**Background**

Nurseries and families need a small wooden chair for children of about 4 to 6 years, for use at low tables 530 mm high. Children lean back in it, drag it, tip it on its rear legs and climb on it. Adults lift it by the back and sometimes sit on it. Many chairs of this kind work loose within a few years, and a worn seat often means a new chair.

**Goals**

- Seat height 310 mm, within 10 mm, to suit the tables.
- Sitting surface at least 290 mm wide at its widest and 250 mm deep in the middle.
- Back support reaching at least 200 mm above the seat.
- Ten years of daily use without loose joints.
- A worn or broken seat can be renewed with ordinary hand tools.
- Mass no more than 3.2 kg, so that a child can move it.

**Constraints**

- Four chairs must stand side by side along a 1,500 mm table, in a narrow room: each at most 370 mm wide and 350 mm deep overall.
- The seat carries 1,000 N, for an adult. With that load on it, the top of the back takes a rearward push of 250 N.
- Any bar or ledge between the legs on which a child can stand carries 300 N.
- Gaps in the sitting surface stay under 7 mm at their narrowest, so that a finger cannot pass and stick.
- Heated rooms, with relative humidity of 30 to 60% over the year. The gap limit holds throughout.
- All four feet lie within 1 mm of one plane.
- 2,000 chairs a year, made in batches.
- Factory cost no more than 35 euros a chair, and no more than 3,000 euros for tooling.

The choice of processes and suppliers is open.

# The design

**What the loads ask of the frame**

The adult puts 1,000 N on the seat, or 500 N on each side. The leaning load is the harder one. A push of 250 N at the top of the back gives 125 N per rear post, and its lever, from the middle of the top slat to the middle of the seat joint, is about 243 mm. That makes 30 N m at each post. If only the rear feet keep the chair from sliding, the floor's 125 N on each post, 275 mm below the joint, adds 34 N m. The seat load adds an end moment of about 500 N × 236 mm / 12 = 10 N m in the same direction. I therefore size the joint between seat and post for 75 N m, as if nothing else helped it.

**A frame of posts and rungs**

A moulded plywood shell would be light, but I expect its press mould to use up the tooling money. A frame of round posts, rails and stretchers needs only jigs and simple forms, so I choose that. Two front legs and two tall posts are joined by seat rails, seven stretchers and two back slats.

The posts stand upright in side view. Raking them 10° from the seat's underside would move their tops back by 268 mm × tan 10° = 47 mm. The chair would grow from 316 to 363 mm deep, over the limit. A curve in the back slats gives comfort instead.

The frame is narrower at the rear: each side turns in by 2°. The posts also spread outward by 1.3°, which makes the top back slat 3.7 mm longer than the lower one.

**Beech, and legs of 34 mm**

Beech is hard, bends well with steam and breaks at about 105 MPa. All 22 wooden pieces are beech.

The joints set the leg diameter. The side rail's mortise ends 25 mm in from the leg's surface, and at 34 mm it leaves 8.5 mm of wood behind its middle and 5 mm at its nearest corner. In a 28 mm leg that corner would break through the surface. Uprights of 42 mm would add about 0.6 kg and take the chair over 3.2 kg. At the mortise, the post's section modulus is about 2,600 mm³, so 34 + 10 = 44 N m just below the joint gives about 17 MPa.

**The joint that takes the leaning**

One round joint serves all stretchers and the front and rear rails: a 14.95 mm tenon, 20 mm long, in a 15 mm socket. One bit and one tenon size keep the cost down. It won't do for the side rails, because 75 N m on its 328 mm³ is 229 MPa.

The side rails therefore have upright oval tenons, 10 mm thick and 23 mm long. The rear one is 40 mm tall, with a section modulus of 2,250 mm³, so it sees 33 MPa. The front one is 22 mm tall. I estimate 15 N m there, which is 25 MPa on 600 mm³; this is still to be tested.

Every socket is 1 mm deeper than its tenon, so that spare glue has room and the shoulder closes.

**Keeping the sockets apart**

The sockets pass the middle of the leg, so two at one height would meet. Front stretchers sit at 117 and 195 mm, side stretchers at 142 and 220 mm, and the rear one at 170 mm. At least 10 mm of wood remains between these sockets.

The leg top is tighter. The front rail's tenon lies 4 mm below the rail's middle, which leaves 8.5 mm of wood over its socket. The side rail's front tenon passes 5.5 mm under that socket. In the post, the rear rail's socket lies between the side rail's mortise and the upper side stretcher's socket, with about 6 mm to each.

**Rails and stretchers underfoot**

Stretchers are 17 mm dowel. A child's 300 N in the middle of the 246 mm front stretcher gives 300 × 246 / 4 = 18.5 N m, or 38 MPa.

The front rail is 18 by 24 mm, with its top flush with the leg tops to support the seat's front. If an adult's 1,000 N is spread along it and its ends are held rigidly, each tenon takes 1,000 × 246 / 12 = 20.5 N m, or 63 MPa.

**A seat that can swell**

A solid panel 282 mm deep would move by about 4 mm through the year, at 0.3% for each of five points of wood moisture. Held along both sides, it would split or pull its fixings. Five crosswise slats move by about 0.8 mm each. Gaps of 5 mm then open to about 5.8 mm in dry air.

The slats are 12 mm thick. Even with all 1,000 N in the middle of one 52 mm slat, spanning 264 mm, the moment is 66 N m and the stress about 55 MPa.

One screw at each end leaves a slat free to swell and lets it be replaced. Ten bought zinc-plated screws, 3.5 by 35 mm, do this. The front pair goes 24.5 mm into the leg tops. A 40 mm screw would touch the side rail's tenon there.

The seat's back edge bows 25 mm to the rear, to clear the posts. With a bow of only 8 mm and the same depth in the middle, the space in front of each round post would narrow to about 6 mm, where a finger could wedge. Now it is about 16.5 mm at its narrowest. I take 14 mm for the thickest finger joint of a six-year-old, so a finger slips out freely. This space lies behind the sitting surface, not in it.

**Back slats bent, not sawn**

Each back slat is 33 by 12 mm on an 800 mm radius, bowed about 9 mm to the rear. Sawing it from board would need wood 21 mm thick, and would cut the grain at about 8° near the tenons. Steaming keeps the grain whole, and the strain is only 6 / 800 = 0.75%. One form serves both slats. The tenons are milled after drying, so that springback doesn't move them.

**Making it in batches**

- Legs and posts are sawn from dowel, then bored and mortised on the mill. Leg ends are turned; post ends are rounded on the mill. Both come in left and right hands.
- Stretchers are sawn from dowel, and front and rear rails from planed strip. Their tenons are turned.
- Side rails are sawn from planed strip, with milled tenons and pilots drilled in a jig. Tenons and pilots lie in the middle of the thickness, so one rail fits both sides.
- Seat slats are routed from planed board, rounded and countersunk. Their five outlines need five templates.
- A tinted varnish covers the wood but not the glue faces.

**Order of assembly**

1. Glue a side rail and two side stretchers into each post, then press on the front leg.
2. Glue the front and rear rails, the cross stretchers and the back slats into the left side frame.
3. Press on the right side frame, closing all corners gradually. Turn the front rail flush, and check diagonals and feet on a flat table.
4. Varnish the frame and slats, lay the slats with 5 mm spacers, and drive the screws.

**Check against the brief**

- Seat height: met, 310 mm (300 to 320).
- Sitting surface: met, 330 mm wide and 282 mm deep (at least 290 and 250).
- Back support: met, 224.5 mm above the seat (at least 200).
- Overall size: met, 330 by 316 mm (at most 370 by 350).
- Mass: met, about 3.8 litres of beech at 0.72 kg per litre, or 2.75 kg (at most 3.2).
- Seat gaps: met, 5 mm as laid and about 5.8 mm when dry (under 7).
- Renewable seat: met, two screws per slat.
- Seat, back and standing loads: to be tested. The highest stress worked out for the chosen pieces is 63 MPa against 105.
- Ten years of use: to be tested. I estimate under 6 MPa in the side rails' glue, against about 10.
- Feet within 1 mm: to be tested on each chair. They lie in one plane as drawn.
- Factory cost, tooling and 2,000 chairs a year: not costed or planned. Material, working times, jigs and templates must be worked out against 35 and 3,000 euros before release. Dowel stock, one round joint, one bending form and no moulds serve them.

Weak spots remain. At the loose end of its tolerances a round tenon has 0.21 mm of play and an oval one 0.3 mm, which is much for wood glue. Closer turning and milling would cost more, but this stays open: either the tolerances are narrowed, or a glue is proved at that play. The front screws stand only 6.4 mm from the back of the leg and 4.5 mm from the front rail's socket, measured from their axes, so they must never be driven without a pilot.

design.py (build123d, millimetres) builds the pieces and their assembly, and ends with product, the parts list, where each made piece names the folder of its shop programs. Its other words: bodies: what moves as one, the first standing still; joins: how the copies of a body hold; order: each copy with the way it comes from, and how far; carries: the load of its use; yearly: how many are made in a year; spec: the ratings, loads, sizes and flows of such a product; tolerances: datums, sizes and fits that matter, by piece.

FILE: design.py
"""Child's ladder-back chair: a glued post-and-rung frame of beech, with five seat slats screwed on."""
from math import cos, radians, sin, sqrt, tan

from build123d import *


LEFT, RIGHT = -1, 1

# Legs and posts
LEG_D = 34
LEG_H = 298
POST_H = 566
FOOT_R = 6
LEG_TOP_R = 2
POST_TOP_R = 4
FRONT_PITCH = 280  # between the front legs' axes
SIDE_PITCH = 270  # from a leg's axis to its post's, along the side rail
PITCH_Z = 286  # the height at which the leaning posts have that pitch and toe
TOE = 2  # degrees that each side frame turns in toward the back
SPLAY = 1.3  # degrees that each post leans outward; its foot is left square to its axis

# One round joint for the stretchers and for the front and rear rails
SOCKET_D = 15
TENON_D = SOCKET_D - 0.05  # play for the glue
SOCKET_BAND, TENON_BAND = "H11", [-0.05, 0.15]  # kiln-dry, at gluing: from 0.1 tight to 0.2 of play
TENON_L = 20
TENON_CHAMFER = 1  # leads in every tenon, round or oval
GLUE_ROOM = 1  # under every tenon
SOCKET_DEPTH = TENON_L + GLUE_ROOM

# Oval joints: the mortise's height and width, and the tenon's length
LEG_JOINT = (22, 10, 23)  # side rail in the front leg
POST_JOINT = (40, 10, 23)  # side rail in the post, which takes the sitter's leaning
BACK_JOINT = (28, 8, 16)  # back slats in the post
OVAL_PLAY = 0.1  # off the tenon
OVAL_BAND = [-0.1, 0.1]  # on the width of mortise and tenon
FLAT = 1  # depth of the flats that the shoulders of side rails, rear rail and back slats bear on
FLAT_MARGIN = 0.5  # above and below a shoulder

# Front and rear rails
RAIL_W = 18
RAIL_H = 24
RAIL_R = 1
TENON_DROP = 4  # the tenons lie low, which leaves wood over the sockets in the leg tops
FRONT_RAIL_Y = -2.5  # leaves the back of each leg top solid for a screw
FRONT_RAIL_Z = LEG_H - RAIL_H / 2 - TENON_DROP  # on the tenons' axis
REAR_RAIL_Z = 241  # between the side rails' mortises and the stretchers' sockets

# Side rails
SIDE_RAIL_W = 20
SIDE_RAIL_H = 52
SIDE_RAIL_INSET = 4  # from the axes of leg and post, to lie under the screws
SIDE_RAIL_Z = LEG_H - SIDE_RAIL_H / 2
LEG_JOINT_Z = 258  # under the front rail's socket and the screw's tip
POST_JOINT_Z = 275

# Stretchers
STRETCHER_D = 17
FRONT_STRETCHER_Z = (117, 195)
SIDE_STRETCHER_Z = (142, 220)
REAR_STRETCHER_Z = 170

# Back slats, steamed to one arc; their tenons are cut after bending, in line with the rails
BACK_H = 33
BACK_T = 12
BACK_EDGE_R = 2
BACK_Z = (436, 518)
BOW_R = 800
BACK_TENON_Y = -1.3  # keeps a straight tenon inside the bowed strip

# Seat
SEAT_W = 330
SEAT_WIDEST_Y = 80
SEAT_SIDE_R = 1000
SLAT_T = 12
SLAT_GAP = 5  # stays under a finger's 7 when the slats dry and shrink
SLAT_PITCH = 57
FIRST_GAP_Y = 28
GAP_BOWS = (-6, 0, 0, 0)  # the first gap curves forward, the others are straight
GAP_Y = [FIRST_GAP_Y + k * SLAT_PITCH for k in range(len(GAP_BOWS))]
FRONT_EDGE = (-8, -21)  # y at the corners, and how far the middle bows from there
REAR_EDGE = (228, 25)  # the bow leaves room for a finger in front of the posts
SLAT_CORNER_R = 5
SLAT_TOP_R = 4
SLAT_UNDER_R = 2

# Seat screws: countersunk wood screws 3.5 x 35 with a 90 degree head
SCREW_D = 3.5
SCREW_L = 35  # seven diameters deep, for the end grain of the legs
SCREW_HEAD_D = 7
SCREW_POINT_L, SCREW_TIP_D = 4.2, 0.3
CROSS_L, CROSS_W, CROSS_DEPTH = 4, 1, 2  # the cross recess's sizes
FRONT_SCREW_Y = 9.5  # this pair goes into the leg tops, clear of both tenons
REAR_SCREW_Y = 221
SCREW_Y = [FRONT_SCREW_Y, *(y + SLAT_PITCH / 2 for y in GAP_Y[:-1]), REAR_SCREW_Y]
CLEARANCE_D = 4
PILOT_D = 2.5
PILOT_DEPTH = 25
COUNTERSINK_D = 10
SCREW_Z = LEG_H + SLAT_T - (COUNTERSINK_D - SCREW_HEAD_D) / 2

FRONT_SPAN = FRONT_PITCH - LEG_D  # from shoulder to shoulder
SIDE_SPAN = SIDE_PITCH - LEG_D
SIDE_RAIL_SPAN = SIDE_SPAN + 2 * FLAT
POST_Y = SIDE_PITCH * cos(radians(TOE))


def side_x(y):
    """From the chair's middle to a side stretcher's axis."""
    return FRONT_PITCH / 2 - y * tan(radians(TOE))


def screw_x(y):
    """From the chair's middle to a row of screws, and to the middle of the side rail under it."""
    return side_x(y) - SIDE_RAIL_INSET / cos(radians(TOE))


def post_x(z):
    """From the chair's middle to a post's axis."""
    return side_x(POST_Y) + (z - PITCH_Z) * tan(radians(SPLAY))


def seat_x(y):
    """From the chair's middle to the seat's curved side."""
    return SEAT_W / 2 - SEAT_SIDE_R + sqrt(SEAT_SIDE_R**2 - (y - SEAT_WIDEST_Y) ** 2)


def rear_span(z, flat=0):
    """From post to post at that height, or between flats of that depth on them."""
    return round(2 * (post_x(z) + flat) - LEG_D, 1)


def bow_centre(span):
    """The y of the centre of a back slat's arc, which passes y = 0 at the shoulders."""
    return -sqrt(BOW_R**2 - (span / 2) ** 2)


REAR_RAIL_SPAN = rear_span(REAR_RAIL_Z, FLAT)
REAR_STRETCHER_SPAN = rear_span(REAR_STRETCHER_Z - STRETCHER_D / 2)
BACK_SPAN = [rear_span(z, FLAT) for z in BACK_Z]


def leg_place(side):
    return Location((side * FRONT_PITCH / 2, 0, 0))


def post_place(side):
    """Turned to face its front leg, and leaning outward on the rim of its foot."""
    lift = (LEG_D / 2 - FOOT_R) * sin(radians(SPLAY))
    return Location((side * post_x(lift), POST_Y, lift), (0, side * SPLAY, side * TOE))


def side_place(side, z):
    """The middle of a side stretcher, whose x runs toward the back."""
    return leg_place(side) * Rot(0, 0, 90 + side * TOE) * Pos(SIDE_PITCH / 2, 0, z)


def side_rail_place(side):
    return side_place(side, SIDE_RAIL_Z) * Pos(0, side * SIDE_RAIL_INSET, 0)


def shoulder(end, span, y=0, z=0):
    """The root of the tenon at one end (-1, 1) of a member along x, with z out of the leg or post and x upright."""
    return Pos(end * span / 2, y, z) * Rot(0, -end * 90, 0)


# Places on a side rail
LEG_SHOULDER = shoulder(-1, SIDE_RAIL_SPAN, z=LEG_JOINT_Z - SIDE_RAIL_Z)
POST_SHOULDER = shoulder(1, SIDE_RAIL_SPAN, z=POST_JOINT_Z - SIDE_RAIL_Z)
SIDE_RAIL_TENONS = [(LEG_SHOULDER, LEG_JOINT), (POST_SHOULDER, POST_JOINT)]
SIDE_RAIL_PILOTS = [side_rail_place(RIGHT).inverse() * Pos(screw_x(y), y, LEG_H) for y in SCREW_Y[1:]]


def back_tenons(span):
    return [(shoulder(end, span, BACK_TENON_Y), BACK_JOINT) for end in (-1, 1)]


def leg_joints(side):
    """A front leg's sockets, mortises and flats: for each its place on the leg, and its sizes."""
    sockets = [shoulder(side, FRONT_SPAN, z=z) for z in FRONT_STRETCHER_Z]
    sockets += [shoulder(side, FRONT_SPAN, FRONT_RAIL_Y, FRONT_RAIL_Z)]
    sockets += [side_place(side, z) * shoulder(-1, SIDE_SPAN) for z in SIDE_STRETCHER_Z]
    mortises = [(side_rail_place(side) * LEG_SHOULDER, LEG_JOINT)]
    flats = [(side_rail_place(side) * shoulder(-1, SIDE_RAIL_SPAN), SIDE_RAIL_H)]
    return joints_on(leg_place(side), sockets, mortises, flats)


def post_joints(side):
    """The same for a post."""
    sockets = [shoulder(side, REAR_STRETCHER_SPAN, POST_Y, REAR_STRETCHER_Z), shoulder(side, REAR_RAIL_SPAN, POST_Y, REAR_RAIL_Z)]
    sockets += [side_place(side, z) * shoulder(1, SIDE_SPAN) for z in SIDE_STRETCHER_Z]
    mortises = [(side_rail_place(side) * POST_SHOULDER, POST_JOINT)]
    flats = [(side_rail_place(side) * shoulder(1, SIDE_RAIL_SPAN), SIDE_RAIL_H),
             (shoulder(side, REAR_RAIL_SPAN, POST_Y, REAR_RAIL_Z + TENON_DROP), RAIL_H)]
    for span, z in zip(BACK_SPAN, BACK_Z):
        mortises.append((shoulder(side, span, POST_Y + BACK_TENON_Y, z), BACK_JOINT))
        flats.append((shoulder(side, span, POST_Y, z), BACK_H))
    return joints_on(post_place(side), sockets, mortises, flats)


def joints_on(place, sockets, mortises, flats):
    """From the chair's coordinates into those of the leg or post at that place."""
    own = place.inverse()
    return ([(own * mouth, SOCKET_DEPTH) for mouth in sockets], [(own * mouth, joint) for mouth, joint in mortises],
            [(own * middle, height + 2 * FLAT_MARGIN) for middle, height in flats])


def leg_pilot(side):
    return leg_place(side).inverse() * Pos(side * screw_x(FRONT_SCREW_Y), FRONT_SCREW_Y, LEG_H)


def upright(height, top_r, sockets, mortises, flats):
    with BuildPart() as part:
        with BuildSketch():
            Circle(LEG_D / 2)
        extrude(amount=height)
        fillet(part.edges().sort_by(Axis.Z)[0], FOOT_R)
        fillet(part.edges().sort_by(Axis.Z)[-1], top_r)
        for mouth, depth in sockets:
            with Locations(mouth):
                Hole(SOCKET_D / 2, depth)
        for middle, length in flats:
            with BuildSketch(middle):
                Rectangle(length, LEG_D)
            extrude(amount=LEG_D, mode=Mode.SUBTRACT)
        for mouth, (high, wide, long) in mortises:
            with BuildSketch(mouth):
                SlotOverall(high, wide)
            extrude(amount=long + GLUE_ROOM, both=True, mode=Mode.SUBTRACT)
    return part.part


def front_leg(side):
    with BuildPart() as leg:
        add(upright(LEG_H, LEG_TOP_R, *leg_joints(side)))
        with Locations(leg_pilot(side)):
            Hole(PILOT_D / 2, PILOT_DEPTH)
    return leg.part


def rear_post(side):
    return upright(POST_H, POST_TOP_R, *post_joints(side))


def oval_tenon(root, joint):
    high, wide, long = joint
    with BuildPart() as tenon:
        with BuildSketch(root):
            SlotOverall(high - OVAL_PLAY, wide - OVAL_PLAY)
        extrude(amount=-long)
        chamfer(tenon.faces().sort_by(root.z_axis)[0].edges(), TENON_CHAMFER)
    return tenon.part


def tenoned_core(span):
    """Both round tenons of a rail or stretcher, along x."""
    with BuildPart() as core:
        with BuildSketch(Plane.YZ):
            Circle(TENON_D / 2)
        extrude(amount=span / 2 + TENON_L, both=True)
        chamfer(core.edges().filter_by(GeomType.CIRCLE), TENON_CHAMFER)
    return core.part


def stretcher(span):
    with BuildPart() as part:
        with BuildSketch(Plane.YZ):
            Circle(STRETCHER_D / 2)
        extrude(amount=span / 2, both=True)
        add(tenoned_core(span))
    return part.part


def rail(span):
    """The front or rear rail, with its tenons on the x axis."""
    with BuildPart() as part:
        with BuildSketch(Plane.YZ), Locations((0, TENON_DROP)):
            RectangleRounded(RAIL_W, RAIL_H, RAIL_R)
        extrude(amount=span / 2, both=True)
        add(tenoned_core(span))
    return part.part


def back_slat(span):
    with BuildPart() as slat:
        with BuildSketch():
            with Locations((0, bow_centre(span))):
                Circle(BOW_R + BACK_T / 2)
                Circle(BOW_R - BACK_T / 2, mode=Mode.SUBTRACT)
            Rectangle(span, BOW_R, mode=Mode.INTERSECT)
        extrude(amount=BACK_H / 2, both=True)
        fillet(slat.edges().filter_by(GeomType.CIRCLE), BACK_EDGE_R)
        add([oval_tenon(*tenon) for tenon in back_tenons(span)])
    return slat.part


def slat_outline(n):
    """Seat slat n, from 0 at the front, about the middle between its screws."""
    fronts = [FRONT_EDGE] + [(y + SLAT_GAP / 2, bow) for y, bow in zip(GAP_Y, GAP_BOWS)]
    rears = [(y - SLAT_GAP / 2, bow) for y, bow in zip(GAP_Y, GAP_BOWS)] + [REAR_EDGE]
    with BuildSketch() as outline:
        with BuildLine():
            corners = []
            for y, bow in (fronts[n], rears[n]):
                ends = [(side * seat_x(y), y - SCREW_Y[n]) for side in (LEFT, RIGHT)]
                if bow:
                    SagittaArc(*ends, bow)
                else:
                    Line(*ends)
                corners += ends
            RadiusArc(corners[0], corners[2], SEAT_SIDE_R)
            RadiusArc(corners[3], corners[1], SEAT_SIDE_R)
        make_face()
        fillet(outline.vertices(), SLAT_CORNER_R)
    return outline.sketch


def seat_slat(n):
    with BuildPart() as slat:
        extrude(slat_outline(n), amount=SLAT_T, dir=(0, 0, 1))
        fillet(slat.edges().group_by(Axis.Z)[-1], SLAT_TOP_R)
        fillet(slat.edges().group_by(Axis.Z)[0], SLAT_UNDER_R)
        with Locations(*[(side * screw_x(SCREW_Y[n]), 0, SLAT_T) for side in (LEFT, RIGHT)]):
            CounterSinkHole(CLEARANCE_D / 2, COUNTERSINK_D / 2, counter_sink_angle=90)
    return slat.part


def make_left_leg():
    return front_leg(LEFT)


def make_right_leg():
    return front_leg(RIGHT)


def make_left_post():
    return rear_post(LEFT)


def make_right_post():
    return rear_post(RIGHT)


def make_front_rail():
    return rail(FRONT_SPAN)


def make_side_rail():
    with BuildPart() as part:
        with BuildSketch(Plane.YZ):
            RectangleRounded(SIDE_RAIL_W, SIDE_RAIL_H, RAIL_R)
        extrude(amount=SIDE_RAIL_SPAN / 2, both=True)
        add([oval_tenon(*tenon) for tenon in SIDE_RAIL_TENONS])
        with Locations(*SIDE_RAIL_PILOTS):
            Hole(PILOT_D / 2, PILOT_DEPTH)
    return part.part


def make_rear_rail():
    return rail(REAR_RAIL_SPAN)


def make_front_stretcher():
    return stretcher(FRONT_SPAN)


def make_side_stretcher():
    return stretcher(SIDE_SPAN)


def make_rear_stretcher():
    return stretcher(REAR_STRETCHER_SPAN)


def make_back_slat():
    return back_slat(BACK_SPAN[0])


def make_top_back_slat():
    return back_slat(BACK_SPAN[1])


def make_front_seat_slat():
    return seat_slat(0)


def make_second_seat_slat():
    return seat_slat(1)


def make_middle_seat_slat():
    return seat_slat(2)


def make_fourth_seat_slat():
    return seat_slat(3)


def make_rear_seat_slat():
    return seat_slat(4)


def make_seat_screw():
    with BuildPart() as screw:
        with BuildSketch(Plane.XZ):
            Polygon((0, 0), (0, -SCREW_L), (SCREW_TIP_D / 2, -SCREW_L), (SCREW_D / 2, SCREW_POINT_L - SCREW_L),
                    (SCREW_D / 2, (SCREW_D - SCREW_HEAD_D) / 2), (SCREW_HEAD_D / 2, 0), align=None)
        revolve(axis=Axis.Z)
        with BuildSketch(Plane.XZ, Plane.YZ):
            Polygon((-CROSS_L / 2, 0), (-CROSS_W, -CROSS_DEPTH), (CROSS_W, -CROSS_DEPTH), (CROSS_L / 2, 0), align=None)
        extrude(amount=CROSS_W / 2, both=True, mode=Mode.SUBTRACT)
    return screw.part


if __name__ == "__main__":
    side_rail, side_stretcher, front_stretcher = make_side_rail(), make_side_stretcher(), make_front_stretcher()
    seat_screw = make_seat_screw()
    assembly = Compound(children=[
        post_place(LEFT) * make_left_post(),  # Left post-1
        post_place(RIGHT) * make_right_post(),  # Right post-1
        leg_place(LEFT) * make_left_leg(),  # Left leg-1
        leg_place(RIGHT) * make_right_leg(),  # Right leg-1
        Location((0, FRONT_RAIL_Y, FRONT_RAIL_Z)) * make_front_rail(),  # Front rail-1
        *[side_rail_place(side) * side_rail for side in (LEFT, RIGHT)],  # Side rail
        Location((0, POST_Y, REAR_RAIL_Z)) * make_rear_rail(),  # Rear rail-1
        *[Location((0, 0, z)) * front_stretcher for z in FRONT_STRETCHER_Z],  # Front stretcher
        *[side_place(side, z) * side_stretcher for side in (LEFT, RIGHT) for z in SIDE_STRETCHER_Z],  # Side stretcher
        Location((0, POST_Y, REAR_STRETCHER_Z)) * make_rear_stretcher(),  # Rear stretcher-1
        Location((0, POST_Y, BACK_Z[0])) * make_back_slat(),  # Back slat-1
        Location((0, POST_Y, BACK_Z[1])) * make_top_back_slat(),  # Top back slat-1
        Location((0, SCREW_Y[0], LEG_H)) * make_front_seat_slat(),  # Front seat slat-1
        Location((0, SCREW_Y[1], LEG_H)) * make_second_seat_slat(),  # Second seat slat-1
        Location((0, SCREW_Y[2], LEG_H)) * make_middle_seat_slat(),  # Middle seat slat-1
        Location((0, SCREW_Y[3], LEG_H)) * make_fourth_seat_slat(),  # Fourth seat slat-1
        Location((0, SCREW_Y[4], LEG_H)) * make_rear_seat_slat(),  # Rear seat slat-1
        *[Location((side * screw_x(y), y, SCREW_Z)) * seat_screw for y in SCREW_Y for side in (LEFT, RIGHT)],  # Seat screw
    ])

SEAT_SLATS = [f"{place} seat slat" for place in ("Front", "Second", "Middle", "Fourth", "Rear")]
UPRIGHTS = {"Left post": post_joints(LEFT), "Right post": post_joints(RIGHT),
            "Left leg": leg_joints(LEFT), "Right leg": leg_joints(RIGHT)}
ROUND_TENONED = {"Front rail": FRONT_SPAN, "Rear rail": REAR_RAIL_SPAN,
                 "Front stretcher": FRONT_SPAN, "Side stretcher": SIDE_SPAN, "Rear stretcher": REAR_STRETCHER_SPAN}
OVAL_TENONED = {"Side rail": SIDE_RAIL_TENONS, "Back slat": back_tenons(BACK_SPAN[0]), "Top back slat": back_tenons(BACK_SPAN[1])}
WOODEN = [*UPRIGHTS, *ROUND_TENONED, *OVAL_TENONED, *SEAT_SLATS]
BEECH = {"material": "beech", "finish": "teak"}
SEAT = [f"{name}-1" for name in SEAT_SLATS]
FRONT_MEMBERS = ["Front rail-1", "Front stretcher-1", "Front stretcher-2"]
REAR_MEMBERS = ["Rear rail-1", "Rear stretcher-1", "Back slat-1", "Top back slat-1"]
LEFT_MEMBERS = ["Side rail-1", "Side stretcher-1", "Side stretcher-2"]
RIGHT_MEMBERS = ["Side rail-2", "Side stretcher-3", "Side stretcher-4"]
GLUED = {"Left leg-1": FRONT_MEMBERS + LEFT_MEMBERS, "Right leg-1": FRONT_MEMBERS + RIGHT_MEMBERS,
         "Left post-1": REAR_MEMBERS + LEFT_MEMBERS, "Right post-1": REAR_MEMBERS + RIGHT_MEMBERS}


def side_frame_steps(side, post, members, leg):
    way = [side * sin(radians(TOE)), -cos(radians(TOE)), 0]
    return [{"put": [post]}, {"put": members, "from": way, "travel": 40}, {"put": [leg], "from": way, "travel": 40}]


def oval_bands(ovals, play=0):
    """An oval's width is the diameter of its round ends."""
    return [{"at": (root * Pos((high - play) / 2, 0, -long / 2)).position, "size": OVAL_BAND} for root, (high, _, long) in ovals]


def upright_tolerances(name, sockets, mortises, _):
    """A leg is measured from the top that carries the seat, a post from its foot."""
    bores = [{"at": (mouth * Pos(0, 0, -TENON_L / 5)).position, "d": SOCKET_D, "size": SOCKET_BAND} for mouth, _ in sockets]
    return {"general": "ISO 2768-mK", "datums": [[0, 0, LEG_H if "leg" in name else 0]], "features": bores + oval_bands(mortises)}


def tenon_tolerances(span):
    return {"features": [{"at": [end * (span / 2 + TENON_L / 5), 0, 0], "d": TENON_D, "size": TENON_BAND} for end in (-1, 1)]}


product = {
    "name": "Child's wooden ladder-back chair",
    "yearly": 2000,
    "pieces": {
        **{name: {"folder": name.lower().replace(" ", "_"), **BEECH} for name in WOODEN},
        "Seat screw": {"bought": f"WOOD {SCREW_D}x{SCREW_L}", "finish": "zinc steel"},
    },
    "bodies": {"chair": []},
    "joins": [[member, carrier, "glue"] for carrier, members in GLUED.items() for member in members],
    "order": [
        *side_frame_steps(LEFT, "Left post-1", LEFT_MEMBERS, "Left leg-1"),
        {"put": FRONT_MEMBERS + REAR_MEMBERS, "from": [1, 0, 0], "travel": 40},
        {"group": "right frame", "steps": side_frame_steps(RIGHT, "Right post-1", RIGHT_MEMBERS, "Right leg-1")},
        {"put": ["@right frame"], "from": [1, 0, 0], "travel": 60},
        {"put": SEAT, "from": [0, 0, 1], "travel": 40},
        {"put": [f"Seat screw-{k + 1}" for k in range(2 * len(SCREW_Y))], "from": [0, 0, 1], "travel": 40},
    ],
    "tolerances": {**{name: upright_tolerances(name, *joints) for name, joints in UPRIGHTS.items()},
                   **{name: tenon_tolerances(span) for name, span in ROUND_TENONED.items()},
                   **{name: {"features": oval_bands(tenons, OVAL_PLAY)} for name, tenons in OVAL_TENONED.items()}},
    "carries": [{"on": SEAT, "newtons": 1000}],
    "spec": {
        "size": [SEAT_W, None, POST_H],
        "grams": 2750,
        "loads": [{"on": "Top back slat-1", "newtons": 250, "way": [0, 1, 0]},  # a sitter leaning back
                  {"on": "Front stretcher-1", "newtons": 300, "way": [0, 0, -1]}],  # a child standing on it
    },
}
